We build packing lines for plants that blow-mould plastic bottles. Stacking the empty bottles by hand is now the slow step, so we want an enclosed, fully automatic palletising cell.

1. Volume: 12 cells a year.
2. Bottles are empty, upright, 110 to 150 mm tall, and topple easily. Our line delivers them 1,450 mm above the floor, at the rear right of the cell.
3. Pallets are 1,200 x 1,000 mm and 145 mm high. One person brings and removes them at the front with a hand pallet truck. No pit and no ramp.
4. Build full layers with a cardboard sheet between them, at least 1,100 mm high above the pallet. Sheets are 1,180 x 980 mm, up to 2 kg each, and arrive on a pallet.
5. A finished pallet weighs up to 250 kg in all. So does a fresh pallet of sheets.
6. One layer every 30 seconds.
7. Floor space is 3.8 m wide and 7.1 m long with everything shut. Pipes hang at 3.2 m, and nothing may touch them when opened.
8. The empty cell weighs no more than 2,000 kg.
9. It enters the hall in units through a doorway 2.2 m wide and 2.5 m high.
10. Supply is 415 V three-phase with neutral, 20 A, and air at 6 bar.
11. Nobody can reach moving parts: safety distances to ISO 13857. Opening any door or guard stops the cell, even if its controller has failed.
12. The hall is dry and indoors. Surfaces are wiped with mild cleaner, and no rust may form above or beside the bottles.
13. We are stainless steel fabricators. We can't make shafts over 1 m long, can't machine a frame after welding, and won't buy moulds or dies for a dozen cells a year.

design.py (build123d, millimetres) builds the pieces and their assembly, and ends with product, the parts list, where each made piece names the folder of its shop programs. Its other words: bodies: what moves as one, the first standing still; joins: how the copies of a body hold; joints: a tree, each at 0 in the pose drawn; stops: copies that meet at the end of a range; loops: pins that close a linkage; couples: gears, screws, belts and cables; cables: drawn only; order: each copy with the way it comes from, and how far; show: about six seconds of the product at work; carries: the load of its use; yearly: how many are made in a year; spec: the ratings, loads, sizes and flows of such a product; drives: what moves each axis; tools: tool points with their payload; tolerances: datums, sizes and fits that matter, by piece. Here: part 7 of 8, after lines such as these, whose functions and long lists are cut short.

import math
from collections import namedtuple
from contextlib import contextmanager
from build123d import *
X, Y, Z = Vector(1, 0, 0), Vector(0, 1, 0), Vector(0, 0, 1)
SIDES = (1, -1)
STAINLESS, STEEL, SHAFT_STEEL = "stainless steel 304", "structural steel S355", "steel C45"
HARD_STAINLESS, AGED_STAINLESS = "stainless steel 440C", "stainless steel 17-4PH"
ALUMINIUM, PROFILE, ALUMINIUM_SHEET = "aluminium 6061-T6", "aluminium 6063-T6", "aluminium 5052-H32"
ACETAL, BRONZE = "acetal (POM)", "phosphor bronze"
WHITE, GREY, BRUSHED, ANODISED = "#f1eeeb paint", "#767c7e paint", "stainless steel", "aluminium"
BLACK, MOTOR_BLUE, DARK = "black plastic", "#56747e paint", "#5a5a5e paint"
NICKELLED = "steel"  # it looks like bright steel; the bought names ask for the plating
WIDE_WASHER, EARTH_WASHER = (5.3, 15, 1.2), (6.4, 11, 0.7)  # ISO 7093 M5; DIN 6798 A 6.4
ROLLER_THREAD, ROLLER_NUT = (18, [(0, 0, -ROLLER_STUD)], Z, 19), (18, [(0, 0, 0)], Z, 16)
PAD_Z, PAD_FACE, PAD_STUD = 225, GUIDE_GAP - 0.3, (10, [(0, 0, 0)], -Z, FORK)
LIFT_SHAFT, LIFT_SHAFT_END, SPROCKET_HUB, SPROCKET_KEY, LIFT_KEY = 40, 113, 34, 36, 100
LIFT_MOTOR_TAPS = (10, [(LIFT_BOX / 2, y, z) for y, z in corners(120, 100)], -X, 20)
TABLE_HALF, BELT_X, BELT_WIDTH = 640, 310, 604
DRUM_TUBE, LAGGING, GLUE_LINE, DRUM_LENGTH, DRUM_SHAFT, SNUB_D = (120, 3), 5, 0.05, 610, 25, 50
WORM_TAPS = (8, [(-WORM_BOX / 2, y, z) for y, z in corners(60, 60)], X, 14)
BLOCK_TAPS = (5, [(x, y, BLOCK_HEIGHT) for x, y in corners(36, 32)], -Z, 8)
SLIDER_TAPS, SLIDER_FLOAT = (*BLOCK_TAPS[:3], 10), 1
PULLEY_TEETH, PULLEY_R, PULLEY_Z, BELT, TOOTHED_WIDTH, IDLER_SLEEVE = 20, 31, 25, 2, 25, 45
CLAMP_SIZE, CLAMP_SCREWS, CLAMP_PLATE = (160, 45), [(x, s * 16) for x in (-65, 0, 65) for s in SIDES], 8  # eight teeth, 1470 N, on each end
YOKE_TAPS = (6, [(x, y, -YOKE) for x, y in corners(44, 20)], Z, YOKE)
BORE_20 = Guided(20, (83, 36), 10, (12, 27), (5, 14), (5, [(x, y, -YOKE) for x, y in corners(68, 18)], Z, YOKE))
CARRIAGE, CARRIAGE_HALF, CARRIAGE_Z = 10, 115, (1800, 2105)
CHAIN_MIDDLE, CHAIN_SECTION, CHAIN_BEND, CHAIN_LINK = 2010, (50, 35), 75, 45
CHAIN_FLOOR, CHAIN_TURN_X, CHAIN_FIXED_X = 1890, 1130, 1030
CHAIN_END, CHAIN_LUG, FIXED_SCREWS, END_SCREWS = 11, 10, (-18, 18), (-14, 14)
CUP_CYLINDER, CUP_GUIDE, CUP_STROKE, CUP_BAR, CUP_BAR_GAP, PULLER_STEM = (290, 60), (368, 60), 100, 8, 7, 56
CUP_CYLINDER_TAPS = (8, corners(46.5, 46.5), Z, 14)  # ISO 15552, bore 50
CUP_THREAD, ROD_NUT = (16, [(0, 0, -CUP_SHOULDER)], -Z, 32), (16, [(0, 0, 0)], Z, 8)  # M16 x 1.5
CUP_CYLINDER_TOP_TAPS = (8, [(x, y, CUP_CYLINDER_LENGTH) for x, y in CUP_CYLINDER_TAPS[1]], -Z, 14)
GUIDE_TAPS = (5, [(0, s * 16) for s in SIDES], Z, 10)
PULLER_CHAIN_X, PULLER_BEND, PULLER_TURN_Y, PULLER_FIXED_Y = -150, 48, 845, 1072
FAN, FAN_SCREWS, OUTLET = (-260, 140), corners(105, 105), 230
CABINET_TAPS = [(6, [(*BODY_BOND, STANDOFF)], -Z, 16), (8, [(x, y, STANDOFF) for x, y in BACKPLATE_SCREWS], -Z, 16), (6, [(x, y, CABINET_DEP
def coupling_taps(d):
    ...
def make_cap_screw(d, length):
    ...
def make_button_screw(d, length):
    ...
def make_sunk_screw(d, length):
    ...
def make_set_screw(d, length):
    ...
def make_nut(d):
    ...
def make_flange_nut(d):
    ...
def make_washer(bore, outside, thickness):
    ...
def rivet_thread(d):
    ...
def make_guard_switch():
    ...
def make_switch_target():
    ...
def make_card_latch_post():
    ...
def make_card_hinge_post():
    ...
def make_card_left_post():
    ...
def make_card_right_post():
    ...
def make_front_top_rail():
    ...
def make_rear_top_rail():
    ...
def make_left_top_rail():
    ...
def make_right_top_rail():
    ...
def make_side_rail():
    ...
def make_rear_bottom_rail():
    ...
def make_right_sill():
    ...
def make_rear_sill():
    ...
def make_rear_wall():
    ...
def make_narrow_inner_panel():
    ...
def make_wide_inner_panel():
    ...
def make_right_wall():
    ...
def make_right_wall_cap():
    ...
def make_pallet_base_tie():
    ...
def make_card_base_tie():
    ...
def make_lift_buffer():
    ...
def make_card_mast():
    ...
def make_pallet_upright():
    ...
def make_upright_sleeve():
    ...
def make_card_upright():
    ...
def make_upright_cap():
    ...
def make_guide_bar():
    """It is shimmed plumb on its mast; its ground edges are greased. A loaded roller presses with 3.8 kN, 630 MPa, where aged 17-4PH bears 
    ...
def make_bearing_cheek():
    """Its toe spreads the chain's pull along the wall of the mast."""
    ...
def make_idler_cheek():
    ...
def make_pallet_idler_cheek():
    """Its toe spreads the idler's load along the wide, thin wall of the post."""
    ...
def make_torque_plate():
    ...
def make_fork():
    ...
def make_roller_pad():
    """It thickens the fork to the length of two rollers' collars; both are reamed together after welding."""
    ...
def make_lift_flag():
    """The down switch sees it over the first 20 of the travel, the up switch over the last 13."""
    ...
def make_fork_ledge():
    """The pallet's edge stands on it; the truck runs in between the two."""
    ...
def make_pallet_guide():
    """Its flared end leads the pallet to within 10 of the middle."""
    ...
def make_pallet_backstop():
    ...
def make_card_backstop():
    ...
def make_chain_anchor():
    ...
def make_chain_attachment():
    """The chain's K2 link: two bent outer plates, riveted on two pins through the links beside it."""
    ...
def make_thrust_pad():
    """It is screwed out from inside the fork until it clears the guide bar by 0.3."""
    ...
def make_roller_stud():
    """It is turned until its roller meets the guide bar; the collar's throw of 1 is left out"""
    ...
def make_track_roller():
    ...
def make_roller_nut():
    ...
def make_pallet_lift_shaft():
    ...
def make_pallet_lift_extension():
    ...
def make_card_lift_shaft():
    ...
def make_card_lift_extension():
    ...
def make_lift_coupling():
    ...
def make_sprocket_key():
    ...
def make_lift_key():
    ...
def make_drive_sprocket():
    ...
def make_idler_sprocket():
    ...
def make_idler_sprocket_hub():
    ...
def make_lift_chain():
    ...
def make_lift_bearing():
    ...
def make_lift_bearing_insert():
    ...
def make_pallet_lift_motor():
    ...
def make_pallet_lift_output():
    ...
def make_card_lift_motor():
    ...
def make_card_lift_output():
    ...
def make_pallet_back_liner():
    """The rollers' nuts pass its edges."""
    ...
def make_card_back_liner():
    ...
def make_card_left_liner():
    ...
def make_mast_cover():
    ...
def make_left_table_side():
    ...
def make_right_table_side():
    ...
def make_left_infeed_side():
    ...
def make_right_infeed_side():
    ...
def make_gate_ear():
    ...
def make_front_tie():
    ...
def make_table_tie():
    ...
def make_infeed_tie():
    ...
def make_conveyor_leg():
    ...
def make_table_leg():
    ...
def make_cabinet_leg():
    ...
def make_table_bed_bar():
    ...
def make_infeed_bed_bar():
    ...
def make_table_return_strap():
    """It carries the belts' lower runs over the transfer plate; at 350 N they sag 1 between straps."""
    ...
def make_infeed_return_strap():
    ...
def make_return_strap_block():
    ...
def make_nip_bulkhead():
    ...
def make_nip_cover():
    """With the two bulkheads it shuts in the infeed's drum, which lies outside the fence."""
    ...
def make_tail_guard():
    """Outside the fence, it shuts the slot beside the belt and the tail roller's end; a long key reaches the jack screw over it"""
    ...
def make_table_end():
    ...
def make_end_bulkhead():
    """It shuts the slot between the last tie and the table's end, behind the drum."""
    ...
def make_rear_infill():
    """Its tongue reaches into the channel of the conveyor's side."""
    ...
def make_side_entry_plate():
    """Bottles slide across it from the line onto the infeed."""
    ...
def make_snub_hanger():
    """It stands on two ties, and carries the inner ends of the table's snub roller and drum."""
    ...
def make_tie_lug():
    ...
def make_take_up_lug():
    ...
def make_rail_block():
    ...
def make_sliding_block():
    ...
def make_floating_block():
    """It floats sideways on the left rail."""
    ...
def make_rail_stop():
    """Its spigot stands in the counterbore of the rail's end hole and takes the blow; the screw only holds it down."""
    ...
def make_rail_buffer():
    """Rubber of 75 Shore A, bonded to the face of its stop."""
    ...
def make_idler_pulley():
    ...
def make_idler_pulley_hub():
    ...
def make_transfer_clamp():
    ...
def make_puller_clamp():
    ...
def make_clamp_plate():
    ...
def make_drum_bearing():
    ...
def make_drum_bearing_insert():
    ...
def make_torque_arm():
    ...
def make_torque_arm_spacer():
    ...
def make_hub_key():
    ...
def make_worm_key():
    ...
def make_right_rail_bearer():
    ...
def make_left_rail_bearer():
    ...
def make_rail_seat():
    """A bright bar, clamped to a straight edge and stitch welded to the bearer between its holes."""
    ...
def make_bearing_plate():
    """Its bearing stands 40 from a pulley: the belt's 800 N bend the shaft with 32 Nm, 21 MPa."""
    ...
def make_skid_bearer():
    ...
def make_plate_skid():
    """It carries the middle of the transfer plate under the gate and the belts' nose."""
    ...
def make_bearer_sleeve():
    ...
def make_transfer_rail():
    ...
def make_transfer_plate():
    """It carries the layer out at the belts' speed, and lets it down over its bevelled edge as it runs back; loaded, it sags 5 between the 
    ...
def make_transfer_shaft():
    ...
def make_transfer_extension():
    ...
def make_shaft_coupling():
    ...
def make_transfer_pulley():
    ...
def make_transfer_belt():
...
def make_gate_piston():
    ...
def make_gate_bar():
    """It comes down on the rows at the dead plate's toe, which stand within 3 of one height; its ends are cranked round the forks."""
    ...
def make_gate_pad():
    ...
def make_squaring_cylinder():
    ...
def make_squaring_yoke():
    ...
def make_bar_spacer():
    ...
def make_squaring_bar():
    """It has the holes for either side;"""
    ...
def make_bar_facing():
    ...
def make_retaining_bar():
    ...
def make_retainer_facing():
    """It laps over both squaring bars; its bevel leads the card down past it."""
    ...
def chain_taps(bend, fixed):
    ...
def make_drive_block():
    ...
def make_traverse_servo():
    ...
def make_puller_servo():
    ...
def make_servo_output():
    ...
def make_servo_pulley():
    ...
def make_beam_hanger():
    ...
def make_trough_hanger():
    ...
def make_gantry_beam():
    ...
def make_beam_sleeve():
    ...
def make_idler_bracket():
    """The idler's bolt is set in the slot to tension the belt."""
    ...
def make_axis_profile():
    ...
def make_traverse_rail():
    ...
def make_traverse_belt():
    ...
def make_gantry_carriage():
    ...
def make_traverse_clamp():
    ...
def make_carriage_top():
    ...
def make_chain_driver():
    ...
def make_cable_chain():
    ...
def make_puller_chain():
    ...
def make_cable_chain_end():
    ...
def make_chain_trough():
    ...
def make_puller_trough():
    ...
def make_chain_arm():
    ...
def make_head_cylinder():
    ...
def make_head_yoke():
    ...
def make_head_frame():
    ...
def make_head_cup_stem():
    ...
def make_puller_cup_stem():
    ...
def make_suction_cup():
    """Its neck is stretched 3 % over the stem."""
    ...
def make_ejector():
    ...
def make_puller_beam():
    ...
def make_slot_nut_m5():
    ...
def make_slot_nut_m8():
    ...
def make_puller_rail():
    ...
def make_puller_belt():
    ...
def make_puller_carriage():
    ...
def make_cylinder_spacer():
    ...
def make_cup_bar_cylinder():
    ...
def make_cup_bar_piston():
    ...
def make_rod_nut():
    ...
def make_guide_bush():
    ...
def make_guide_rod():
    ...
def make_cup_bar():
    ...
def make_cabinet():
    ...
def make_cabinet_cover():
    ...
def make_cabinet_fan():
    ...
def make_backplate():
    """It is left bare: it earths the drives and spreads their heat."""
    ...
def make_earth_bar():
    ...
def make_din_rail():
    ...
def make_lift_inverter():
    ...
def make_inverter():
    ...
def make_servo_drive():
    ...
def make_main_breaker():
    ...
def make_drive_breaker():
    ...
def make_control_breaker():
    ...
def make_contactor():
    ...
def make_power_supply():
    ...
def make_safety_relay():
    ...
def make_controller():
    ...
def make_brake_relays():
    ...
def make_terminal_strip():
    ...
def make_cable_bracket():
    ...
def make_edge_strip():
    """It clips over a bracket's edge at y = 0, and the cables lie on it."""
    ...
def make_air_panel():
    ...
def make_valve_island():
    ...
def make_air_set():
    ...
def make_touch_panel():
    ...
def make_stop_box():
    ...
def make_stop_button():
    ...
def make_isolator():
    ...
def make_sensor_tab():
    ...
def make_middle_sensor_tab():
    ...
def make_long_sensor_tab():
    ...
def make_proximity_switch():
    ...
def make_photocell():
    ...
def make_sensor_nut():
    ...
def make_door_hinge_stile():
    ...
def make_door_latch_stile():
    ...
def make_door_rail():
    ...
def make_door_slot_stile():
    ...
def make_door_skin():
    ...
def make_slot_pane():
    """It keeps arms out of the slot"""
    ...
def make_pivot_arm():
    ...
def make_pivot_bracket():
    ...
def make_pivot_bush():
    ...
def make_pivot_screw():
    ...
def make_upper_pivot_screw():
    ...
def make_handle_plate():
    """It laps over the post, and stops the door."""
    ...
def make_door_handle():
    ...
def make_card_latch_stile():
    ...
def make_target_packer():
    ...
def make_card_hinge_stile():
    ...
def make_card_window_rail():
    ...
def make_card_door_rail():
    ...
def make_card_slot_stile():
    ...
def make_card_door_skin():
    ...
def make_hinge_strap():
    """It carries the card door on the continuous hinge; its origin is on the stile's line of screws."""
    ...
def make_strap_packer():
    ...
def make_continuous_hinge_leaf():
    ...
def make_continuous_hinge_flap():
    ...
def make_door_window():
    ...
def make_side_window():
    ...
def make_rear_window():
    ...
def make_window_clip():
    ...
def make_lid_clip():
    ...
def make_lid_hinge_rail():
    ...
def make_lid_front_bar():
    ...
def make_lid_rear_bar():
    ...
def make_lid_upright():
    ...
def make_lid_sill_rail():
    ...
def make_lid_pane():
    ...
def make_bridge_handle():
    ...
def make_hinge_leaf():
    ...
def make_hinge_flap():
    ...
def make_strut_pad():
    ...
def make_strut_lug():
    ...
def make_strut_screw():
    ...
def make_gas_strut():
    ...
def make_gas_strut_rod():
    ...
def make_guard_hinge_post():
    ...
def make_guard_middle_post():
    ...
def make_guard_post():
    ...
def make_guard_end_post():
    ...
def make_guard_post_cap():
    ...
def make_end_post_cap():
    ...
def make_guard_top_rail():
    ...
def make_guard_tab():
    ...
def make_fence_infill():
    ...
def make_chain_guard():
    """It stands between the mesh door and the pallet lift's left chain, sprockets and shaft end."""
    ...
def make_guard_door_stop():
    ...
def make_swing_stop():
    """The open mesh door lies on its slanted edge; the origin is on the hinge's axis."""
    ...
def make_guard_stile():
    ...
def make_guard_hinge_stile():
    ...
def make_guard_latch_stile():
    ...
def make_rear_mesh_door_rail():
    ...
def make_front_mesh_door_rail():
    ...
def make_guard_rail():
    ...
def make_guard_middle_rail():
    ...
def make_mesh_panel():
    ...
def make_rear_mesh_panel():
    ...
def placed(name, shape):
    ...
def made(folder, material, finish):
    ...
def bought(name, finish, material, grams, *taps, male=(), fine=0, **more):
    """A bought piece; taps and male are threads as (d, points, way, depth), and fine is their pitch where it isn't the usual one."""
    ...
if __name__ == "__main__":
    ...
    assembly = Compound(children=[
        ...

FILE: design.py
        *placed("Guard switch", make_guard_switch()),  # Guard switch
        *placed("Switch target", make_switch_target()),  # Switch target
        *placed("Card latch post", make_card_latch_post()),  # Card latch post
        *placed("Card hinge post", make_card_hinge_post()),  # Card hinge post
        *placed("Card left post", make_card_left_post()),  # Card left post
        *placed("Card right post", make_card_right_post()),  # Card right post
        *placed("Front top rail", make_front_top_rail()),  # Front top rail
        *placed("Rear top rail", make_rear_top_rail()),  # Rear top rail
        *placed("Left top rail", make_left_top_rail()),  # Left top rail
        *placed("Right top rail", make_right_top_rail()),  # Right top rail
        *placed("Side rail", make_side_rail()),  # Side rail
        *placed("Rear bottom rail", make_rear_bottom_rail()),  # Rear bottom rail
        *placed("Right sill", make_right_sill()),  # Right sill
        *placed("Rear sill", make_rear_sill()),  # Rear sill
        *placed("Rear wall", make_rear_wall()),  # Rear wall
        *placed("Narrow inner panel", make_narrow_inner_panel()),  # Narrow inner panel
        *placed("Wide inner panel", make_wide_inner_panel()),  # Wide inner panel
        *placed("Right wall", make_right_wall()),  # Right wall
        *placed("Right wall cap", make_right_wall_cap()),  # Right wall cap
        *placed("Pallet base tie", make_pallet_base_tie()),  # Pallet base tie
        *placed("Card base tie", make_card_base_tie()),  # Card base tie
        *placed("Lift buffer", make_lift_buffer()),  # Lift buffer
        *placed("Card mast", make_card_mast()),  # Card mast
        *placed("Pallet upright", make_pallet_upright()),  # Pallet upright
        *placed("Upright sleeve", make_upright_sleeve()),  # Upright sleeve
        *placed("Card upright", make_card_upright()),  # Card upright
        *placed("Upright cap", make_upright_cap()),  # Upright cap
        *placed("Guide bar", make_guide_bar()),  # Guide bar
        *placed("Bearing cheek", make_bearing_cheek()),  # Bearing cheek
        *placed("Idler cheek", make_idler_cheek()),  # Idler cheek
        *placed("Pallet idler cheek", make_pallet_idler_cheek()),  # Pallet idler cheek
        *placed("Torque plate", make_torque_plate()),  # Torque plate
        *placed("Fork", make_fork()),  # Fork
        *placed("Roller pad", make_roller_pad()),  # Roller pad
        *placed("Lift flag", make_lift_flag()),  # Lift flag
        *placed("Fork ledge", make_fork_ledge()),  # Fork ledge
        *placed("Pallet guide", make_pallet_guide()),  # Pallet guide
        *placed("Pallet backstop", make_pallet_backstop()),  # Pallet backstop
        *placed("Card backstop", make_card_backstop()),  # Card backstop
        *placed("Chain anchor", make_chain_anchor()),  # Chain anchor
        *placed("Chain attachment", make_chain_attachment()),  # Chain attachment
        *placed("Thrust pad", make_thrust_pad()),  # Thrust pad
        *placed("Roller stud", make_roller_stud()),  # Roller stud
        *placed("Track roller", make_track_roller()),  # Track roller
        *placed("Roller nut", make_roller_nut()),  # Roller nut
        *placed("Pallet lift shaft", make_pallet_lift_shaft()),  # Pallet lift shaft
        *placed("Pallet lift extension", make_pallet_lift_extension()),  # Pallet lift extension
        *placed("Card lift shaft", make_card_lift_shaft()),  # Card lift shaft
        *placed("Card lift extension", make_card_lift_extension()),  # Card lift extension
        *placed("Lift coupling", make_lift_coupling()),  # Lift coupling
        *placed("Sprocket key", make_sprocket_key()),  # Sprocket key
        *placed("Lift key", make_lift_key()),  # Lift key
        *placed("Drive sprocket", make_drive_sprocket()),  # Drive sprocket
        *placed("Idler sprocket", make_idler_sprocket()),  # Idler sprocket
        *placed("Idler sprocket hub", make_idler_sprocket_hub()),  # Idler sprocket hub
        *placed("Lift chain", make_lift_chain()),  # Lift chain
        *placed("Lift bearing", make_lift_bearing()),  # Lift bearing
        *placed("Lift bearing insert", make_lift_bearing_insert()),  # Lift bearing insert
        *placed("Pallet lift motor", make_pallet_lift_motor()),  # Pallet lift motor
        *placed("Pallet lift output", make_pallet_lift_output()),  # Pallet lift output
        *placed("Card lift motor", make_card_lift_motor()),  # Card lift motor
        *placed("Card lift output", make_card_lift_output()),  # Card lift output
        *placed("Pallet back liner", make_pallet_back_liner()),  # Pallet back liner
        *placed("Card back liner", make_card_back_liner()),  # Card back liner
        *placed("Card left liner", make_card_left_liner()),  # Card left liner
        *placed("Mast cover", make_mast_cover()),  # Mast cover
        *placed("Left table side", make_left_table_side()),  # Left table side
        *placed("Right table side", make_right_table_side()),  # Right table side
        *placed("Left infeed side", make_left_infeed_side()),  # Left infeed side
        *placed("Right infeed side", make_right_infeed_side()),  # Right infeed side
        *placed("Gate ear", make_gate_ear()),  # Gate ear
        *placed("Front tie", make_front_tie()),  # Front tie
        *placed("Table tie", make_table_tie()),  # Table tie
        *placed("Infeed tie", make_infeed_tie()),  # Infeed tie
        *placed("Conveyor leg", make_conveyor_leg()),  # Conveyor leg
        *placed("Table leg", make_table_leg()),  # Table leg
        *placed("Cabinet leg", make_cabinet_leg()),  # Cabinet leg
        *placed("Table bed bar", make_table_bed_bar()),  # Table bed bar
        *placed("Infeed bed bar", make_infeed_bed_bar()),  # Infeed bed bar
        *placed("Table return strap", make_table_return_strap()),  # Table return strap
        *placed("Infeed return strap", make_infeed_return_strap()),  # Infeed return strap
        *placed("Return strap block", make_return_strap_block()),  # Return strap block
        *placed("Nip bulkhead", make_nip_bulkhead()),  # Nip bulkhead
        *placed("Nip cover", make_nip_cover()),  # Nip cover
        *placed("Tail guard", make_tail_guard()),  # Tail guard
        *placed("Table end", make_table_end()),  # Table end
        *placed("End bulkhead", make_end_bulkhead()),  # End bulkhead
        *placed("Rear infill", make_rear_infill()),  # Rear infill
        *placed("Side entry plate", make_side_entry_plate()),  # Side entry plate
        *placed("Snub hanger", make_snub_hanger()),  # Snub hanger
        *placed("Tie lug", make_tie_lug()),  # Tie lug
        *placed("Take-up lug", make_take_up_lug()),  # Take-up lug
        *placed("Rail block", make_rail_block()),  # Rail block
        *placed("Sliding block", make_sliding_block()),  # Sliding block
        *placed("Floating block", make_floating_block()),  # Floating block
        *placed("Rail stop", make_rail_stop()),  # Rail stop
        *placed("Rail buffer", make_rail_buffer()),  # Rail buffer
        *placed("Idler pulley", make_idler_pulley()),  # Idler pulley
        *placed("Idler pulley hub", make_idler_pulley_hub()),  # Idler pulley hub
        *placed("Transfer clamp", make_transfer_clamp()),  # Transfer clamp
        *placed("Puller clamp", make_puller_clamp()),  # Puller clamp
        *placed("Clamp plate", make_clamp_plate()),  # Clamp plate
        *placed("Drum bearing", make_drum_bearing()),  # Drum bearing
        *placed("Drum bearing insert", make_drum_bearing_insert()),  # Drum bearing insert
        *placed("Torque arm", make_torque_arm()),  # Torque arm
        *placed("Torque arm spacer", make_torque_arm_spacer()),  # Torque arm spacer
        *placed("Hub key", make_hub_key()),  # Hub key
        *placed("Worm key", make_worm_key()),  # Worm key
        *placed("Right rail bearer", make_right_rail_bearer()),  # Right rail bearer
        *placed("Left rail bearer", make_left_rail_bearer()),  # Left rail bearer
        *placed("Rail seat", make_rail_seat()),  # Rail seat
        *placed("Bearing plate", make_bearing_plate()),  # Bearing plate
        *placed("Skid bearer", make_skid_bearer()),  # Skid bearer
        *placed("Plate skid", make_plate_skid()),  # Plate skid
        *placed("Bearer sleeve", make_bearer_sleeve()),  # Bearer sleeve
        *placed("Transfer rail", make_transfer_rail()),  # Transfer rail
        *placed("Transfer plate", make_transfer_plate()),  # Transfer plate
        *placed("Transfer shaft", make_transfer_shaft()),  # Transfer shaft
        *placed("Transfer extension", make_transfer_extension()),  # Transfer extension
        *placed("Shaft coupling", make_shaft_coupling()),  # Shaft coupling
        *placed("Transfer pulley", make_transfer_pulley()),  # Transfer pulley
        *placed("Transfer belt", make_transfer_belt()),  # Transfer belt
        *placed("Transfer motor", make_transfer_motor()),  # Transfer motor
        *placed("Transfer motor output", make_transfer_motor_output()),  # Transfer motor output
        *placed("Plate ledge", make_plate_ledge()),  # Plate ledge
        *placed("Strip carrier", make_strip_carrier()),  # Strip carrier
        *placed("Wear strip", make_wear_strip()),  # Wear strip
        *placed("Strip sleeve", make_strip_sleeve()),  # Strip sleeve
        *placed("Drum shell", make_drum_shell()),  # Drum shell
        *placed("Drum lagging", make_drum_lagging()),  # Drum lagging
        *placed("Drum hub", make_drum_hub()),  # Drum hub
        *placed("Table drum shaft", make_table_drum_shaft()),  # Table drum shaft
        *placed("Table motor shaft", make_table_motor_shaft()),  # Table motor shaft
        *placed("Infeed drum shaft", make_infeed_drum_shaft()),  # Infeed drum shaft
        *placed("Belt motor", make_belt_motor()),  # Belt motor
        *placed("Belt motor output", make_belt_motor_output()),  # Belt motor output
        *placed("Conveyor roller", make_conveyor_roller()),  # Conveyor roller
        *placed("Roller axle", make_roller_axle()),  # Roller axle
        *placed("Nose plate", make_nose_plate()),  # Nose plate
        *placed("Nose bar", make_nose_bar()),  # Nose bar
        *placed("Nose skid", make_nose_skid()),  # Nose skid
        *placed("Table bed", make_table_bed()),  # Table bed
        *placed("Infeed bed", make_infeed_bed()),  # Infeed bed
        *placed("Table belt", make_table_belt()),  # Table belt
        *placed("Infeed belt", make_infeed_belt()),  # Infeed belt
        *placed("Dead plate", make_dead_plate()),  # Dead plate
        *placed("Side guide", make_side_guide()),  # Side guide
        *placed("Rail bracket", make_rail_bracket()),  # Rail bracket
        *placed("Rail rod", make_rail_rod()),  # Rail rod
        *placed("Left guide rail", make_left_guide_rail()),  # Left guide rail
        *placed("Right guide rail", make_right_guide_rail()),  # Right guide rail
        *placed("Rail upright", make_rail_upright()),  # Rail upright
        *placed("Rail stay", make_rail_stay()),  # Rail stay
        *placed("Rail gusset", make_rail_gusset()),  # Rail gusset
        *placed("Shelf post", make_shelf_post()),  # Shelf post
        *placed("Card shelf", make_card_shelf()),  # Card shelf
        *placed("Shelf nose", make_shelf_nose()),  # Shelf nose
        *placed("Shelf stiffener", make_shelf_stiffener()),  # Shelf stiffener
        *placed("Shelf beam", make_shelf_beam()),  # Shelf beam
        *placed("Card", make_card()),  # Card
        *placed("Cylinder pad", make_cylinder_pad()),  # Cylinder pad
        *placed("Stripper cylinder", make_stripper_cylinder()),  # Stripper cylinder
        *placed("Stripper piston", make_stripper_piston()),  # Stripper piston
        *placed("Stripper bar", make_stripper_bar()),  # Stripper bar
        *placed("Stripper arm", make_stripper_arm()),  # Stripper arm
        *placed("Gate cylinder", make_gate_cylinder()),  # Gate cylinder
        *placed("Gate piston", make_gate_piston()),  # Gate piston
        *placed("Gate bar", make_gate_bar()),  # Gate bar
        *placed("Gate pad", make_gate_pad()),  # Gate pad
        *placed("Squaring cylinder", make_squaring_cylinder()),  # Squaring cylinder
        *placed("Squaring yoke", make_squaring_yoke()),  # Squaring yoke
        *placed("Bar spacer", make_bar_spacer()),  # Bar spacer
        *placed("Squaring bar", make_squaring_bar()),  # Squaring bar
        *placed("Bar facing", make_bar_facing()),  # Bar facing
        *placed("Retaining bar", make_retaining_bar()),  # Retaining bar
        *placed("Retainer facing", make_retainer_facing()),  # Retainer facing
        *placed("Drive block", make_drive_block()),  # Drive block
        *placed("Traverse servo", make_traverse_servo()),  # Traverse servo
        *placed("Puller servo", make_puller_servo()),  # Puller servo
        *placed("Servo output", make_servo_output()),  # Servo output
        *placed("Servo pulley", make_servo_pulley()),  # Servo pulley
        *placed("Beam hanger", make_beam_hanger()),  # Beam hanger
        *placed("Trough hanger", make_trough_hanger()),  # Trough hanger
        *placed("Gantry beam", make_gantry_beam()),  # Gantry beam
        *placed("Beam sleeve", make_beam_sleeve()),  # Beam sleeve
        *placed("Idler bracket", make_idler_bracket()),  # Idler bracket
        *placed("Axis profile", make_axis_profile()),  # Axis profile
        *placed("Traverse rail", make_traverse_rail()),  # Traverse rail
        *placed("Traverse belt", make_traverse_belt()),  # Traverse belt
        *placed("Gantry carriage", make_gantry_carriage()),  # Gantry carriage
        *placed("Traverse clamp", make_traverse_clamp()),  # Traverse clamp
        *placed("Carriage top", make_carriage_top()),  # Carriage top
        *placed("Chain driver", make_chain_driver()),  # Chain driver
        *placed("Cable chain", make_cable_chain()),  # Cable chain
        *placed("Puller chain", make_puller_chain()),  # Puller chain
        *placed("Cable chain end", make_cable_chain_end()),  # Cable chain end
        *placed("Chain trough", make_chain_trough()),  # Chain trough
        *placed("Puller trough", make_puller_trough()),  # Puller trough
        *placed("Chain arm", make_chain_arm()),  # Chain arm
        *placed("Head cylinder", make_head_cylinder()),  # Head cylinder
        *placed("Head yoke", make_head_yoke()),  # Head yoke

        *placed("Head frame", make_head_frame()),  # Head frame
        *placed("Head cup stem", make_head_cup_stem()),  # Head cup stem
        *placed("Puller cup stem", make_puller_cup_stem()),  # Puller cup stem
        *placed("Suction cup", make_suction_cup()),  # Suction cup
        *placed("Ejector", make_ejector()),  # Ejector
        *placed("Puller beam", make_puller_beam()),  # Puller beam
        *placed("Slot nut M5", make_slot_nut_m5()),  # Slot nut M5
        *placed("Slot nut M8", make_slot_nut_m8()),  # Slot nut M8
        *placed("Puller rail", make_puller_rail()),  # Puller rail
        *placed("Puller belt", make_puller_belt()),  # Puller belt
        *placed("Puller carriage", make_puller_carriage()),  # Puller carriage
        *placed("Cylinder spacer", make_cylinder_spacer()),  # Cylinder spacer
        *placed("Cup bar cylinder", make_cup_bar_cylinder()),  # Cup bar cylinder
        *placed("Cup bar piston", make_cup_bar_piston()),  # Cup bar piston
        *placed("Rod nut", make_rod_nut()),  # Rod nut
        *placed("Guide bush", make_guide_bush()),  # Guide bush
        *placed("Guide rod", make_guide_rod()),  # Guide rod
        *placed("Cup bar", make_cup_bar()),  # Cup bar
        *placed("Cabinet", make_cabinet()),  # Cabinet
        *placed("Cabinet cover", make_cabinet_cover()),  # Cabinet cover
        *placed("Cabinet fan", make_cabinet_fan()),  # Cabinet fan
        *placed("Backplate", make_backplate()),  # Backplate
        *placed("Earth bar", make_earth_bar()),  # Earth bar
        *placed("DIN rail", make_din_rail()),  # DIN rail
        *placed("Lift inverter", make_lift_inverter()),  # Lift inverter
        *placed("Inverter", make_inverter()),  # Inverter
        *placed("Servo drive", make_servo_drive()),  # Servo drive
        *placed("Main breaker", make_main_breaker()),  # Main breaker
        *placed("Drive breaker", make_drive_breaker()),  # Drive breaker
        *placed("Control breaker", make_control_breaker()),  # Control breaker
        *placed("Contactor", make_contactor()),  # Contactor
        *placed("Power supply", make_power_supply()),  # Power supply
        *placed("Safety relay", make_safety_relay()),  # Safety relay
        *placed("Controller", make_controller()),  # Controller
        *placed("Brake relays", make_brake_relays()),  # Brake relays
        *placed("Terminal strip", make_terminal_strip()),  # Terminal strip
        *placed("Cable bracket", make_cable_bracket()),  # Cable bracket
        *placed("Edge strip", make_edge_strip()),  # Edge strip
        *placed("Air panel", make_air_panel()),  # Air panel
        *placed("Valve island", make_valve_island()),  # Valve island
        *placed("Air set", make_air_set()),  # Air set
        *placed("Touch panel", make_touch_panel()),  # Touch panel
        *placed("Stop box", make_stop_box()),  # Stop box
        *placed("Stop button", make_stop_button()),  # Stop button
        *placed("Isolator", make_isolator()),  # Isolator
        *placed("Sensor tab", make_sensor_tab()),  # Sensor tab
        *placed("Middle sensor tab", make_middle_sensor_tab()),  # Middle sensor tab
        *placed("Long sensor tab", make_long_sensor_tab()),  # Long sensor tab
        *placed("Proximity switch", make_proximity_switch()),  # Proximity switch
        *placed("Photocell", make_photocell()),  # Photocell
        *placed("Sensor nut", make_sensor_nut()),  # Sensor nut
        *placed("Door hinge stile", make_door_hinge_stile()),  # Door hinge stile
        *placed("Door latch stile", make_door_latch_stile()),  # Door latch stile
        *placed("Door rail", make_door_rail()),  # Door rail
        *placed("Door slot stile", make_door_slot_stile()),  # Door slot stile
        *placed("Door skin", make_door_skin()),  # Door skin
        *placed("Slot pane", make_slot_pane()),  # Slot pane
        *placed("Pivot arm", make_pivot_arm()),  # Pivot arm
        *placed("Pivot bracket", make_pivot_bracket()),  # Pivot bracket
        *placed("Pivot bush", make_pivot_bush()),  # Pivot bush
        *placed("Pivot screw", make_pivot_screw()),  # Pivot screw
        *placed("Upper pivot screw", make_upper_pivot_screw()),  # Upper pivot screw
        *placed("Handle plate", make_handle_plate()),  # Handle plate
        *placed("Door handle", make_door_handle()),  # Door handle
        *placed("Card latch stile", make_card_latch_stile()),  # Card latch stile
        *placed("Target packer", make_target_packer()),  # Target packer
        *placed("Card hinge stile", make_card_hinge_stile()),  # Card hinge stile
        *placed("Card window rail", make_card_window_rail()),  # Card window rail
        *placed("Card door rail", make_card_door_rail()),  # Card door rail
        *placed("Card slot stile", make_card_slot_stile()),  # Card slot stile
        *placed("Card door skin", make_card_door_skin()),  # Card door skin
        *placed("Hinge strap", make_hinge_strap()),  # Hinge strap
        *placed("Strap packer", make_strap_packer()),  # Strap packer
        *placed("Continuous hinge leaf", make_continuous_hinge_leaf()),  # Continuous hinge leaf
        *placed("Continuous hinge flap", make_continuous_hinge_flap()),  # Continuous hinge flap
        *placed("Door window", make_door_window()),  # Door window
        *placed("Side window", make_side_window()),  # Side window
        *placed("Rear window", make_rear_window()),  # Rear window
        *placed("Window clip", make_window_clip()),  # Window clip
        *placed("Lid clip", make_lid_clip()),  # Lid clip
        *placed("Lid hinge rail", make_lid_hinge_rail()),  # Lid hinge rail
        *placed("Lid front bar", make_lid_front_bar()),  # Lid front bar
        *placed("Lid rear bar", make_lid_rear_bar()),  # Lid rear bar
        *placed("Lid upright", make_lid_upright()),  # Lid upright
        *placed("Lid sill rail", make_lid_sill_rail()),  # Lid sill rail
        *placed("Lid pane", make_lid_pane()),  # Lid pane
        *placed("Bridge handle", make_bridge_handle()),  # Bridge handle
        *placed("Hinge leaf", make_hinge_leaf()),  # Hinge leaf
        *placed("Hinge flap", make_hinge_flap()),  # Hinge flap
        *placed("Strut pad", make_strut_pad()),  # Strut pad
        *placed("Strut lug", make_strut_lug()),  # Strut lug
        *placed("Strut screw", make_strut_screw()),  # Strut screw
        *placed("Gas strut", make_gas_strut()),  # Gas strut
        *placed("Gas strut rod", make_gas_strut_rod()),  # Gas strut rod
        *placed("Guard hinge post", make_guard_hinge_post()),  # Guard hinge post
        *placed("Guard middle post", make_guard_middle_post()),  # Guard middle post
        *placed("Guard post", make_guard_post()),  # Guard post
        *placed("Guard end post", make_guard_end_post()),  # Guard end post
        *placed("Guard post cap", make_guard_post_cap()),  # Guard post cap
        *placed("End post cap", make_end_post_cap()),  # End post cap
        *placed("Guard top rail", make_guard_top_rail()),  # Guard top rail
        *placed("Guard tab", make_guard_tab()),  # Guard tab
        *placed("Fence infill", make_fence_infill()),  # Fence infill
        *placed("Chain guard", make_chain_guard()),  # Chain guard
        *placed("Guard door stop", make_guard_door_stop()),  # Guard door stop
        *placed("Swing stop", make_swing_stop()),  # Swing stop
        *placed("Guard stile", make_guard_stile()),  # Guard stile
        *placed("Guard hinge stile", make_guard_hinge_stile()),  # Guard hinge stile
        *placed("Guard latch stile", make_guard_latch_stile()),  # Guard latch stile
        *placed("Rear mesh door rail", make_rear_mesh_door_rail()),  # Rear mesh door rail
        *placed("Front mesh door rail", make_front_mesh_door_rail()),  # Front mesh door rail
        *placed("Guard rail", make_guard_rail()),  # Guard rail
        *placed("Guard middle rail", make_guard_middle_rail()),  # Guard middle rail
        *placed("Mesh panel", make_mesh_panel()),  # Mesh panel
        *placed("Rear mesh panel", make_rear_mesh_panel()),  # Rear mesh panel
        *placed("Button screw M5x10", make_button_screw(5, 10)),  # Button screw M5x10
        *placed("Button screw M5x12", make_button_screw(5, 12)),  # Button screw M5x12
        *placed("Button screw M5x16", make_button_screw(5, 16)),  # Button screw M5x16
        *placed("Button screw M5x20", make_button_screw(5, 20)),  # Button screw M5x20
        *placed("Button screw M5x30", make_button_screw(5, 30)),  # Button screw M5x30
        *placed("Button screw M5x35", make_button_screw(5, 35)),  # Button screw M5x35
        *placed("Button screw M6x8", make_button_screw(6, 8)),  # Button screw M6x8
        *placed("Button screw M6x10", make_button_screw(6, 10)),  # Button screw M6x10
        *placed("Button screw M6x12", make_button_screw(6, 12)),  # Button screw M6x12
        *placed("Button screw M6x16", make_button_screw(6, 16)),  # Button screw M6x16
        *placed("Button screw M8x16", make_button_screw(8, 16)),  # Button screw M8x16
        *placed("Button screw M8x20", make_button_screw(8, 20)),  # Button screw M8x20
        *placed("Button screw M8x25", make_button_screw(8, 25)),  # Button screw M8x25
        *placed("Button screw M8x40", make_button_screw(8, 40)),  # Button screw M8x40
        *placed("Cap screw M5x20", make_cap_screw(5, 20)),  # Cap screw M5x20
        *placed("Cap screw M5x45", make_cap_screw(5, 45)),  # Cap screw M5x45
        *placed("Cap screw M5x55", make_cap_screw(5, 55)),  # Cap screw M5x55
        *placed("Cap screw M5x60", make_cap_screw(5, 60)),  # Cap screw M5x60
        *placed("Cap screw M5x80", make_cap_screw(5, 80)),  # Cap screw M5x80
        *placed("Cap screw M6x20", make_cap_screw(6, 20)),  # Cap screw M6x20
        *placed("Cap screw M6x60", make_cap_screw(6, 60)),  # Cap screw M6x60
        *placed("Cap screw M8x55", make_cap_screw(8, 55)),  # Cap screw M8x55
        *placed("Cap screw M8x70", make_cap_screw(8, 70)),  # Cap screw M8x70
        *placed("Cap screw M8x100", make_cap_screw(8, 100)),  # Cap screw M8x100
        *placed("Cap screw M8x120", make_cap_screw(8, 120)),  # Cap screw M8x120
        *placed("Cap screw M10x25", make_cap_screw(10, 25)),  # Cap screw M10x25
        *placed("Cap screw M10x70", make_cap_screw(10, 70)),  # Cap screw M10x70
        *placed("Cap screw M14x35", make_cap_screw(14, 35)),  # Cap screw M14x35
        *placed("Cap screw M16x30", make_cap_screw(16, 30)),  # Cap screw M16x30
        *placed("Cap screw M16x60", make_cap_screw(16, 60)),  # Cap screw M16x60
        *placed("Nut M5", make_nut(5)),  # Nut M5
        *placed("Nut M6", make_nut(6)),  # Nut M6
        *placed("Nut M8", make_nut(8)),  # Nut M8
        *placed("Nut M12", make_nut(12)),  # Nut M12
        *placed("Flange nut M10", make_flange_nut(10)),  # Flange nut M10
        *placed("Flange nut M14", make_flange_nut(14)),  # Flange nut M14
        *placed("Flange nut M16", make_flange_nut(16)),  # Flange nut M16
        *placed("Wide washer", make_washer(*WIDE_WASHER)),  # Wide washer
        *placed("Earth washer", make_washer(*EARTH_WASHER)),  # Earth washer
        *placed("Set screw M6x6", make_set_screw(6, 6)),  # Set screw M6x6
        *placed("Set screw M6x12", make_set_screw(6, 12)),  # Set screw M6x12
        *placed("Set screw M8x8", make_set_screw(8, 8)),  # Set screw M8x8
        *placed("Set screw M8x16", make_set_screw(8, 16)),  # Set screw M8x16
        *placed("Set screw M8x40", make_set_screw(8, 40)),  # Set screw M8x40
        *placed("Set screw M12x16", make_set_screw(12, 16)),  # Set screw M12x16
        *placed("Sunk screw M4x12", make_sunk_screw(4, 12)),  # Sunk screw M4x12
        *placed("Sunk screw M5x16", make_sunk_screw(5, 16)),  # Sunk screw M5x16
        *placed("Sunk screw M5x50", make_sunk_screw(5, 50)),  # Sunk screw M5x50
        *placed("Sunk screw M6x40", make_sunk_screw(6, 40)),  # Sunk screw M6x40
        *placed("Sunk screw M8x35", make_sunk_screw(8, 35)),  # Sunk screw M8x35
    ])

product = {
    "name": "Enclosed automatic bottle",
    "yearly": 12,
    "pieces": {
        "Rivet nut M5": bought("knurled thin-head rivet nut M5", BRUSHED, STAINLESS, 1.5, rivet_thread(5)),
        "Rivet nut M6": bought("knurled thin-head rivet nut M6", BRUSHED, STAINLESS, 3, rivet_thread(6)),
        "Rivet nut M8": bought("knurled thin-head rivet nut M8", BRUSHED, STAINLESS, 5, rivet_thread(8)),
        "Cable bush": bought("snap-in cable bush for a 25 hole in a 2 wall", "#c9cbc8 plastic", "PA6", 1.5),
        "Deep cable bush": bought("snap-in cable bush for a 25 hole in a 3 wall", "#c9cbc8 plastic", "PA6", 1.5),
        "Wide foot": made("wide_foot", STAINLESS, WHITE),
        "Foot": made("foot", STAINLESS, WHITE),
        "Conveyor foot": made("conveyor_foot", STAINLESS, BRUSHED),
        "Hinge post": made("hinge_post", STAINLESS, WHITE),
        "Latch post": made("latch_post", STAINLESS, WHITE),
        "Header": made("header", STAINLESS, WHITE),
        "Lintel": made("lintel", STAINLESS, WHITE),
        "Rear post": made("rear_post", STAINLESS, WHITE),
        "Panel post": made("panel_post", STAINLESS, WHITE),
        "Rear post cap": made("rear_post_cap", STAINLESS, WHITE),
        "Rear rail": made("rear_rail", STAINLESS, WHITE),
        "Sill": made("sill", STAINLESS, WHITE),
        "Skirting rail": made("skirting_rail", STAINLESS, WHITE),
        "Spine": made("spine", STAINLESS, WHITE),
        "Front hanger": made("front_hanger", STAINLESS, WHITE),
        "Rear hanger": made("rear_hanger", STAINLESS, WHITE),
        "Hanger plate": made("hanger_plate", STAINLESS, WHITE),
        "Bay wall": made("bay_wall", STAINLESS, WHITE),
        "Bay liner": made("bay_liner", STAINLESS, GREY),
        "Junction post": made("junction_post", STAINLESS, WHITE),
        "Junction tab": made("junction_tab", STAINLESS, WHITE),
        "Junction cap": made("junction_cap", STAINLESS, WHITE),
        "Junction panel": made("junction_panel", STAINLESS, WHITE),
        "Junction tie": made("junction_tie", STAINLESS, WHITE),
        "Junction flange": made("junction_flange", STAINLESS, WHITE),
        "Junction bracket": made("junction_bracket", STAINLESS, WHITE),
        "Junction bracket cap": made("junction_bracket_cap", STAINLESS, WHITE),
        "Hood face": made("hood_face", STAINLESS, WHITE),
        "Hood plate": made("hood_plate", STAINLESS, "#85828c paint"),
        "Guard switch": bought("coded two-channel guard switch 24 V with 500 N holding magnet", "#c4161c plastic", "PA6-GF30", 380),
        "Switch target": bought("coded actuator for the guard switch, with floating armature", "#c4161c plastic", "PA6-GF30", 30),
        "Card latch post": made("card_latch_post", STAINLESS, WHITE),
        "Card hinge post": made("card_hinge_post", STAINLESS, WHITE),
        "Card left post": made("card_left_post", STAINLESS, WHITE),
        "Card right post": made("card_right_post", STAINLESS, WHITE),
        "Front top rail": made("front_top_rail", STAINLESS, WHITE),
        "Rear top rail": made("rear_top_rail", STAINLESS, WHITE),
        "Left top rail": made("left_top_rail", STAINLESS, WHITE),
        "Right top rail": made("right_top_rail", STAINLESS, WHITE),
        "Side rail": made("side_rail", STAINLESS, WHITE),
        "Rear bottom rail": made("rear_bottom_rail", STAINLESS, WHITE),
        "Right sill": made("right_sill", STAINLESS, WHITE),
        "Rear sill": made("rear_sill", STAINLESS, WHITE),
        "Rear wall": made("rear_wall", STAINLESS, WHITE),
        "Narrow inner panel": made("narrow_inner_panel", STAINLESS, GREY),
        "Wide inner panel": made("wide_inner_panel", STAINLESS, GREY),
        "Right wall": made("right_wall", STAINLESS, WHITE),
        "Right wall cap": made("right_wall_cap", STAINLESS, WHITE),
        "Pallet base tie": made("pallet_base_tie", STAINLESS, WHITE),
        "Card base tie": made("card_base_tie", STAINLESS, WHITE),
        "Lift buffer": bought("rubber buffer 16 x 10 with M6 stud", "black rubber", "rubber NR", 8, male=[(6, [(0, 0, 0)], -Z, 10)]),
        "Card mast": made("card_mast", STAINLESS, GREY),
        "Pallet upright": made("pallet_upright", STAINLESS, WHITE),
        "Upright sleeve": made("upright_sleeve", STAINLESS, BRUSHED),
        "Card upright": made("card_upright", STAINLESS, WHITE),
        "Upright cap": made("upright_cap", STAINLESS, WHITE),
        "Guide bar": made("guide_bar", AGED_STAINLESS, BRUSHED),
        "Bearing cheek": made("bearing_cheek", STAINLESS, WHITE),
        "Idler cheek": made("idler_cheek", STAINLESS, WHITE),
        "Pallet idler cheek": made("pallet_idler_cheek", STAINLESS, WHITE),
        "Torque plate": made("torque_plate", STAINLESS, WHITE),
        "Fork": made("fork", STEEL, GREY),
        "Roller pad": made("roller_pad", STEEL, GREY),
        "Lift flag": made("lift_flag", STEEL, GREY),
        "Fork ledge": made("fork_ledge", STEEL, GREY),
        "Pallet guide": made("pallet_guide", STEEL, GREY),
        "Pallet backstop": made("pallet_backstop", STEEL, GREY),
        "Card backstop": made("card_backstop", STEEL, GREY),
        "Chain anchor": made("chain_anchor", STEEL, GREY),
        "Chain attachment": bought("nickel-plated roller chain ISO 606 12B-1, 170 links, one of them a K2 attachment link, 29 kN", NICKELLED, "steel C45", 45),
        "Thrust pad": bought("acetal glide 28 on an M10 stud with locking patch", "white plastic", ACETAL, 9, male=[PAD_STUD]),
        "Roller stud": bought("sealed stainless stud track roller, size KRE40, with eccentric collar, M18 x 1.5, 5 kN", BRUSHED, HARD_STAINLESS, 150, male=[ROLLER_THREAD], fine=1.5),
        "Track roller": bought("sealed stainless stud track roller, size KRE40, with eccentric collar, M18 x 1.5, 5 kN", BRUSHED, HARD_STAINLESS, 115),
        "Roller nut": bought("locking flange nut M18 x 1.5", "zinc steel", "steel C45", 55, ROLLER_NUT, fine=1.5),
        "Pallet lift shaft": made("pallet_lift_shaft", SHAFT_STEEL, "blackened steel"),
        "Pallet lift extension": made("pallet_lift_extension", SHAFT_STEEL, "blackened steel"),
        "Card lift shaft": made("card_lift_shaft", SHAFT_STEEL, "blackened steel"),
        "Card lift extension": made("card_lift_extension", SHAFT_STEEL, "blackened steel"),
        "Lift coupling": bought("rigid sleeve coupling, bore 40 with keyway", "blackened steel", "steel C45", 2200, coupling_taps(LIFT_SHAFT)),
        "Sprocket key": bought("parallel key DIN 6885 A 12 x 8 x 36", "steel", "steel C45", 25),
        "Lift key": bought("parallel key DIN 6885 A 12 x 8 x 100", "steel", "steel C45", 73),
        "Drive sprocket": bought("nickel-plated sprocket 12B-1, 19 teeth, bore 40 with keyway", NICKELLED, "steel C45", 1750, (8, [(0, 40, -22)], -Y, 20)),
        "Idler sprocket": bought("nickel-plated idler sprocket 12B-1, 19 teeth, with sealed stainless ball bearing", NICKELLED, "steel C45", 800),
        "Idler sprocket hub": bought("nickel-plated idler sprocket 12B-1, 19 teeth, with sealed stainless ball bearing", BRUSHED, HARD_STAINLESS, 140),
        "Lift chain": bought("nickel-plated roller chain ISO 606 12B-1, 170 links, one of them a K2 attachment link, 29 kN", NICKELLED, "steel C45", 3750),
        "Lift bearing": bought("flange bearing unit UCFL208", "#35566b paint", "cast iron", 1300),
        "Lift bearing insert": bought("flange bearing unit UCFL208", "steel", "bearing steel 100Cr6", 600, (8, [(26, 0, 44)], -X, 6)),
        "Pallet lift motor": bought("bevel-helical gear motor 415 V 1.5 kW, 43:1, 20 Nm brake, 1024-pulse encoder", MOTOR_BLUE, "cast iron", 41000, LIFT_MOTOR_TAPS),
        "Pallet lift output": bought("bevel-helical gear motor 415 V 1.5 kW, 43:1, 20 Nm brake, 1024-pulse encoder", "steel", "steel C45", 4500),
        "Card lift motor": bought("bevel-helical gear motor 415 V 0.37 kW, 170:1, 5 Nm brake, encoder", MOTOR_BLUE, "cast iron", 27000, LIFT_MOTOR_TAPS),
        "Card lift output": bought("bevel-helical gear motor 415 V 0.37 kW, 170:1, 5 Nm brake, encoder", "steel", "steel C45", 4500),
        "Pallet back liner": made("pallet_back_liner", STAINLESS, GREY),
        "Card back liner": made("card_back_liner", STAINLESS, GREY),
        "Card left liner": made("card_left_liner", STAINLESS, GREY),
        "Mast cover": made("mast_cover", STAINLESS, GREY),
        "Left table side": made("left_table_side", STAINLESS, BRUSHED),
        "Right table side": made("right_table_side", STAINLESS, BRUSHED),
        "Left infeed side": made("left_infeed_side", STAINLESS, BRUSHED),
        "Right infeed side": made("right_infeed_side", STAINLESS, BRUSHED),
        "Gate ear": made("gate_ear", STAINLESS, BRUSHED),
        "Front tie": made("front_tie", STAINLESS, BRUSHED),
        "Table tie": made("table_tie", STAINLESS, BRUSHED),
        "Infeed tie": made("infeed_tie", STAINLESS, BRUSHED),
        "Conveyor leg": made("conveyor_leg", STAINLESS, BRUSHED),
        "Table leg": made("table_leg", STAINLESS, BRUSHED),
        "Cabinet leg": made("cabinet_leg", STAINLESS, BRUSHED),
        "Table bed bar": made("table_bed_bar", STAINLESS, BRUSHED),
        "Infeed bed bar": made("infeed_bed_bar", STAINLESS, BRUSHED),
        "Table return strap": made("table_return_strap", STAINLESS, BRUSHED),
        "Infeed return strap": made("infeed_return_strap", STAINLESS, BRUSHED),
        "Return strap block": made("return_strap_block", STAINLESS, BRUSHED),
        "Nip bulkhead": made("nip_bulkhead", STAINLESS, BRUSHED),
        "Nip cover": made("nip_cover", STAINLESS, BRUSHED),
        "Tail guard": made("tail_guard", STAINLESS, BRUSHED),
        "Table end": made("table_end", STAINLESS, BRUSHED),
        "End bulkhead": made("end_bulkhead", STAINLESS, BRUSHED),
        "Rear infill": made("rear_infill", STAINLESS, BRUSHED),
        "Side entry plate": made("side_entry_plate", STAINLESS, BRUSHED),
        "Snub hanger": made("snub_hanger", STAINLESS, BRUSHED),
        "Tie lug": made("tie_lug", STAINLESS, BRUSHED),
        "Take-up lug": made("take_up_lug", STAINLESS, BRUSHED),
        "Rail block": bought("stainless profile rail guide, size 20, sealed blocks", BRUSHED, HARD_STAINLESS, 330, BLOCK_TAPS),
        "Sliding block": bought("plain-bearing rail guide, size 20, hard anodised, drilled 6.6 / 11 to order, 6.6 / 9.5 at the ends, with fixed or floating polymer-lined blocks", ANODISED, ALUMINIUM, 190, SLIDER_TAPS),
        "Floating block": bought("plain-bearing rail guide, size 20, hard anodised, drilled 6.6 / 11 to order, 6.6 / 9.5 at the ends, with fixed or floating polymer-lined blocks", ANODISED, ALUMINIUM, 190, SLIDER_TAPS),
        "Rail buffer": made("rail_buffer", "rubber NR", "black rubber"),
        "Idler pulley": bought("idler pulley AT10, 20 teeth, with two sealed stainless bearings", ANODISED, ALUMINIUM, 250),
        "Idler pulley hub": bought("idler pulley AT10, 20 teeth, with two sealed stainless bearings", BRUSHED, STAINLESS, 110),
        "Transfer clamp": made("transfer_clamp", ALUMINIUM, ANODISED),
        "Puller clamp": made("puller_clamp", ALUMINIUM, ANODISED),
        "Clamp plate": bought("clamp plate for a 25 AT10 belt", ANODISED, ALUMINIUM, 60, (5, [(x, y, 0) for x, y in CLAMP_SCREWS], Z, BELT + CLAMP_PLATE)),
        "Drum bearing": bought("flange bearing unit UCFL205", "#35566b paint", "cast iron", 450),
        "Drum bearing insert": bought("flange bearing unit UCFL205", "steel", "bearing steel 100Cr6", 170, (6, [(-17, 0, 31.5)], X, 4.5)),
        "Torque arm": made("torque_arm", STAINLESS, BRUSHED),
        "Torque arm spacer": made("torque_arm_spacer", STAINLESS, BRUSHED),
        "Hub key": bought("parallel key DIN 6885 A 8 x 7 x 28", "steel", "steel C45", 11),
        "Worm key": bought("parallel key DIN 6885 A 8 x 7 x 70", "steel", "steel C45", 30),
        "Right rail bearer": made("right_rail_bearer", STAINLESS, BRUSHED),
        "Left rail bearer": made("left_rail_bearer", STAINLESS, BRUSHED),
        "Rail seat": made("rail_seat", STAINLESS, BRUSHED),
        "Bearing plate": made("bearing_plate", STAINLESS, BRUSHED),
        "Skid bearer": made("skid_bearer", STAINLESS, BRUSHED),
        "Plate skid": made("plate_skid", ACETAL, "white plastic"),
        "Bearer sleeve": made("bearer_sleeve", STAINLESS, BRUSHED),
        "Transfer rail": bought("plain-bearing rail guide, size 20, hard anodised, drilled 6.6 / 11 to order, 6.6 / 9.5 at the ends, with fixed or floating polymer-lined blocks", ANODISED, ALUMINIUM, 1100),
        "Transfer plate": made("transfer_plate", ALUMINIUM_SHEET, "#6b7072 hard anodised aluminium"),
        "Transfer shaft": made("transfer_shaft", STAINLESS, BRUSHED),
        "Transfer extension": made("transfer_extension", STAINLESS, BRUSHED),
        "Shaft coupling": bought("rigid sleeve coupling, bore 25 with keyway", BRUSHED, STAINLESS, 510, coupling_taps(DRUM_SHAFT)),
        "Transfer pulley": bought("pulley AT10, 20 teeth, bore 25 with keyway", ANODISED, ALUMINIUM, 240, (6, [(-PULLEY_R + 2.4, 0, PULLEY_Z)], X, 16.1)),
        "Transfer belt": bought("toothed belt 25 AT10, steel cord, cut to 3500", "#d8d8d0 plastic", "TPU", 330),
        "Transfer motor": bought("worm gear motor 415 V 0.55 kW, 20:1, 5 Nm brake, encoder, shaft cover", MOTOR_BLUE, "aluminium A380", 12500, WORM_TAPS),
        "Transfer motor output": bought("worm gear motor 415 V 0.55 kW, 20:1, 5 Nm brake, encoder, shaft cover", "steel", "steel C45", 1150),
        "Plate ledge": made("plate_ledge", STAINLESS, BRUSHED),
        "Strip carrier": made("strip_carrier", STAINLESS, BRUSHED),
        "Wear strip": made("wear_strip", ACETAL, "white plastic"),
        "Strip sleeve": made("strip_sleeve", STAINLESS, BRUSHED),
        "Drum shell": made("drum_shell", STAINLESS, BRUSHED),
        "Drum lagging": made("drum_lagging", "rubber NBR", "black rubber"),
        "Drum hub": made("drum_hub", STAINLESS, BRUSHED),
        "Table drum shaft": made("table_drum_shaft", STAINLESS, BRUSHED),
        "Table motor shaft": made("table_motor_shaft", STAINLESS, BRUSHED),
        "Infeed drum shaft": made("infeed_drum_shaft", STAINLESS, BRUSHED),
        "Belt motor": bought("worm gear motor 415 V 0.37 kW, 40:1, shaft cover", MOTOR_BLUE, "aluminium A380", 9000, WORM_TAPS),
        "Belt motor output": bought("worm gear motor 415 V 0.37 kW, 40:1, shaft cover", "steel", "steel C45", 1150),
        "Conveyor roller": bought("conveyor roller 50 x 620, sealed bearings, axle tapped M8", BRUSHED, STAINLESS, 1300),
        "Roller axle": bought("conveyor roller 50 x 620, sealed bearings, axle tapped M8", BRUSHED, STAINLESS, 580, *((8, [(0, 0, s * (TABLE_HALF - BELT_X))], -Z * s, 16) for s in SIDES)),
        "Nose plate": made("nose_plate", STAINLESS, BRUSHED),
        "Nose bar": made("nose_bar", STAINLESS, BRUSHED),
        "Nose skid": made("nose_skid", ACETAL, "white plastic"),
        "Table bed": made("table_bed", STAINLESS, BRUSHED),
        "Infeed bed": made("infeed_bed", STAINLESS, BRUSHED),
        "Table belt": bought("TPU knife-edge conveyor belt 1 mm, 604 x 4665, hot spliced", "#2b7d5c plastic", "TPU", 3200),
        "Infeed belt": bought("TPU knife-edge conveyor belt 1 mm, 604 x 9575, hot spliced", "#2b7d5c plastic", "TPU", 6700),
        "Dead plate": made("dead_plate", ACETAL, "#2b7d5c plastic"),
        "Side guide": made("side_guide", ACETAL, "#8b8e90 plastic"),
        "Rail bracket": bought("guide rail bracket for a 12 rod, with brass M6 insert", BLACK, "PA6-GF30", 45, (6, [(0, 0, 62)], -Z, 9)),
        "Rail rod": made("rail_rod", STAINLESS, BRUSHED),
        "Left guide rail": made("left_guide_rail", STAINLESS, BRUSHED),
        "Right guide rail": made("right_guide_rail", STAINLESS, BRUSHED),
        "Rail upright": made("rail_upright", STAINLESS, BRUSHED),
        "Rail stay": made("rail_stay", STAINLESS, BRUSHED),
        "Rail gusset": made("rail_gusset", STAINLESS, BRUSHED),
        "Shelf post": made("shelf_post", STAINLESS, BRUSHED),
        "Card shelf": made("card_shelf", ALUMINIUM_SHEET, GREY),
        "Shelf nose": made("shelf_nose", ALUMINIUM, "#3a3832 paint"),
        "Shelf stiffener": made("shelf_stiffener", PROFILE, GREY),
        "Shelf beam": made("shelf_beam", ALUMINIUM, GREY),
        "Card": bought("corrugated layer card 1180 x 980", "#a89868 paint", "card", 1500, prop=True),
        "Cylinder pad": made("cylinder_pad", STAINLESS, WHITE),
        "Stripper cylinder": bought("guided air cylinder 20 x 150, stainless rods and yoke, bronze bushes, reed switches, piloted check valve", ANODISED, ALUMINIUM, 1150),
        "Stripper piston": bought("guided air cylinder 20 x 150, stainless rods and yoke, bronze bushes, reed switches, piloted check valve", BRUSHED, HARD_STAINLESS, 650, BORE_20.taps),
        "Stripper bar": made("stripper_bar", STAINLESS, BRUSHED),
        "Stripper arm": made("stripper_arm", STAINLESS, BRUSHED),
        "Gate cylinder": bought("guided air cylinder 20 x 125, stainless rods and yoke, bronze bushes, reed switches, piloted check valve", ANODISED, ALUMINIUM, 1000),
        "Gate piston": bought("guided air cylinder 20 x 125, stainless rods and yoke, bronze bushes, reed switches, piloted check valve", BRUSHED, HARD_STAINLESS, 600, BORE_20.taps),
        "Gate bar": made("gate_bar", ALUMINIUM, "#2c4a40 paint"),
        "Gate pad": made("gate_pad", "foam", "black rubber"),
        "Squaring cylinder": bought("guided air cylinder 32 x 50, stainless rods and yoke, bronze bushes, reed switches", ANODISED, ALUMINIUM, 950),
        "Squaring yoke": bought("guided air cylinder 32 x 50, stainless rods and yoke, bronze bushes, reed switches", BRUSHED, HARD_STAINLESS, 700, YOKE_TAPS),
        "Bar spacer": made("bar_spacer", ALUMINIUM, ANODISED),
        "Squaring bar": made("squaring_bar", STAINLESS, BRUSHED),
        "Bar facing": made("bar_facing", "HDPE", "#8a929c plastic"),
        "Retaining bar": made("retaining_bar", STAINLESS, WHITE),
        "Retainer facing": made("retainer_facing", "HDPE", "#8a929c plastic"),
        "Drive block": made("drive_block", ALUMINIUM, DARK),
        "Traverse servo": bought("servo motor 400 W 3000 rpm with absolute encoder and planetary gearbox 10:1", DARK, "aluminium A380", 3000),
        "Puller servo": bought("servo motor 400 W 3000 rpm with absolute encoder and planetary gearbox 10:1", "#3c3c40 paint", "aluminium A380", 2400),
        "Servo output": bought("servo motor 400 W 3000 rpm with absolute encoder and planetary gearbox 10:1", "steel", "steel C45", 330),
        "Servo pulley": bought("pulley AT10, 20 teeth, bore 16 with keyway", ANODISED, ALUMINIUM, 260, (6, [(-PULLEY_R + 2.4, 0, PULLEY_Z)], X, 20.6)),
        "Beam hanger": made("beam_hanger", STAINLESS, WHITE),
        "Trough hanger": made("trough_hanger", STAINLESS, WHITE),
        "Gantry beam": made("gantry_beam", STAINLESS, WHITE),
        "Beam sleeve": made("beam_sleeve", STAINLESS, BRUSHED),
        "Idler bracket": made("idler_bracket", STAINLESS, WHITE),
        "Axis profile": made("axis_profile", PROFILE, ANODISED),
        "Traverse rail": bought("stainless profile rail guide, size 20, sealed blocks", BRUSHED, HARD_STAINLESS, 4500),
        "Traverse belt": bought("toothed belt 25 AT10, steel cord, cut to 4620", "#77777a plastic", "TPU", 430),
        "Gantry carriage": made("gantry_carriage", ALUMINIUM, DARK),
        "Traverse clamp": made("traverse_clamp", ALUMINIUM, ANODISED),
        "Carriage top": made("carriage_top", ALUMINIUM, "#85828c paint"),
        "Chain driver": made("chain_driver", ALUMINIUM, DARK),
        "Cable chain": bought("energy chain 50 x 35 with end brackets", BLACK, "PA6-GF30", 1000, chain_taps(CHAIN_BEND, CHAIN_FIXED_X - CHAIN_TURN_X)),
        "Puller chain": bought("energy chain 50 x 35 with end brackets", BLACK, "PA6-GF30", 770, chain_taps(PULLER_BEND, PULLER_TURN_Y - PULLER_FIXED_Y)),
        "Cable chain end": bought("energy chain 50 x 35 with end brackets", BLACK, "PA6-GF30", 45, (5, [(0, y, 0) for y in END_SCREWS], -Z, CHAIN_LUG)),
        "Chain trough": made("chain_trough", STAINLESS, GREY),
        "Puller trough": made("puller_trough", STAINLESS, WHITE),
        "Chain arm": made("chain_arm", ALUMINIUM, ANODISED),
        "Head cylinder": bought("guided air cylinder 32 x 300, stainless rods and yoke, bronze bushes, cushions, reed switches, piloted check valve", DARK, ALUMINIUM, 3900),
        "Head yoke": bought("guided air cylinder 32 x 300, stainless rods and yoke, bronze bushes, cushions, reed switches, piloted check valve", BRUSHED, HARD_STAINLESS, 1850, YOKE_TAPS),
        "Head frame": made("head_frame", ALUMINIUM, ANODISED),
        "Head cup stem": bought("suction cup stem M12 x 28", "zinc steel", "free-cutting steel 11SMnPb30", 45, male=[(12, [(0, 0, 28)], -Z, 28)]),
        "Puller cup stem": bought("suction cup stem M12 x 55", "zinc steel", "free-cutting steel 11SMnPb30", 90, male=[(12, [(0, 0, 55)], -Z, 55)]),
        "Suction cup": bought("bellows suction cup 40, nitrile", "#d6d8b0 plastic", "rubber NBR", 8),
        "Ejector": bought("vacuum ejector 6 bar with vacuum switch 24 V", ANODISED, ALUMINIUM, 90),
        "Puller beam": made("puller_beam", PROFILE, ANODISED),
        "Slot nut M5": bought("slot nut 8, M5", "zinc steel", "steel C45", 15, (5, [(0, 0, -1)], -Z, 9)),
        "Slot nut M8": bought("slot nut 8, M8", "zinc steel", "steel C45", 13, (8, [(0, 0, -1)], -Z, 9)),
        "Puller rail": bought("stainless profile rail guide, size 20, sealed blocks", BRUSHED, HARD_STAINLESS, 3800),
        "Puller belt": bought("toothed belt 25 AT10, steel cord, cut to 4000", "#77777a plastic", "TPU", 370),
        "Puller carriage": made("puller_carriage", ALUMINIUM, ANODISED),
        "Cylinder spacer": made("cylinder_spacer", ALUMINIUM, ANODISED),
        "Cup bar cylinder": bought("air cylinder ISO 15552 50 x 100, cushions, reed switches", "#8b8e90 paint", ALUMINIUM, 1300, CUP_CYLINDER_TAPS, CUP_CYLINDER_TOP_TAPS),
        "Cup bar piston": bought("air cylinder ISO 15552 50 x 100, cushions, reed switches", BRUSHED, STAINLESS, 620, male=[CUP_THREAD], fine=1.5),
        "Rod nut": bought("thin nut ISO 8675 M16 x 1.5 with locking patch", BRUSHED, STAINLESS, 19, ROD_NUT, fine=1.5),
        "Guide bush": bought("linear bush unit 16 with stainless shaft", "#8b8e90 paint", ALUMINIUM, 280, GUIDE_TAPS),
        "Guide rod": bought("linear bush unit 16 with stainless shaft", BRUSHED, HARD_STAINLESS, 380, (8, [(0, 0, -CARRIAGE - CUP_BAR_GAP)], Z, 16)),
        "Cup bar": made("cup_bar", ALUMINIUM, ANODISED),
        "Cabinet": bought("steel enclosure 760 x 760 x 300 with two clamping cable entries", "#c9cbc8 paint", "steel DC01", 18500, *CABINET_TAPS),
        "Cabinet cover": made("cabinet_cover", STAINLESS, "#c9cbc8 paint"),
        "Cabinet fan": bought("filter fan 120 x 38, 24 V 6 W", BLACK, "PBT-GF30", 250, (5, [(x, y, 0) for x, y in FAN_SCREWS], Z, 12)),
        "Backplate": made("backplate", ALUMINIUM, ANODISED),
        "Earth bar": bought("earth bar, six ways, 16 mm2", "brass", "brass C360", 135),
        "DIN rail": bought("mounting rail EN 60715 35 x 7.5", "zinc steel", "steel DC01", 200),
        "Lift inverter": bought("vector inverter 415 V 2.2 kW 5.6 A with encoder input, braking resistor and safe torque off", "#3c3c40 plastic", "PC-ABS", 1700),
        "Inverter": bought("inverter 415 V 0.75 kW 2.3 A with encoder input, braking resistor and safe torque off", "#3c3c40 plastic", "PC-ABS", 1200),
        "Servo drive": bought("servo drive 240 V 400 W, 2.8 A, 8.4 A peak, safe torque off", "#3c3c40 plastic", "PC-ABS", 1000),
        "Main breaker": bought("circuit breaker, 4 poles, 415 V 20 A", "white plastic", "PA6", 480),
        "Drive breaker": bought("circuit breaker, 3 poles, 415 V 16 A, with distribution block", "white plastic", "PA6", 520),
        "Control breaker": bought("circuit breaker, 2 poles, 240 V 6 A", "white plastic", "PA6", 240),
        "Contactor": bought("safety contactor 415 V 18 A, coil 24 V", "#8a8d90 plastic", "PA6", 490),
        "Power supply": bought("power supply 240 V to 24 V 10 A", "#b4b6b8 plastic", "PC-ABS", 700),
        "Safety relay": bought("two-channel safety relay 24 V, six safe contacts, monitored reset", "#e8c21a plastic", "PA6", 350),
        "Controller": bought("PLC 24 V, 32 inputs, 16 outputs, fieldbus", "#5a5a5e plastic", "PC-ABS", 850),
        "Brake relays": bought("relay module 24 V with three brake rectifiers 240 V 1 A, switched on their DC side", "#8a8d90 plastic", "PA6", 260),
        "Terminal strip": bought("terminal strip, 56 ways, 24 V 10 A, with a 2 A fuse terminal in each outgoing feed", "#8a8d90 plastic", "PA6", 650),
        "Cable bracket": made("cable_bracket", STAINLESS, BRUSHED),
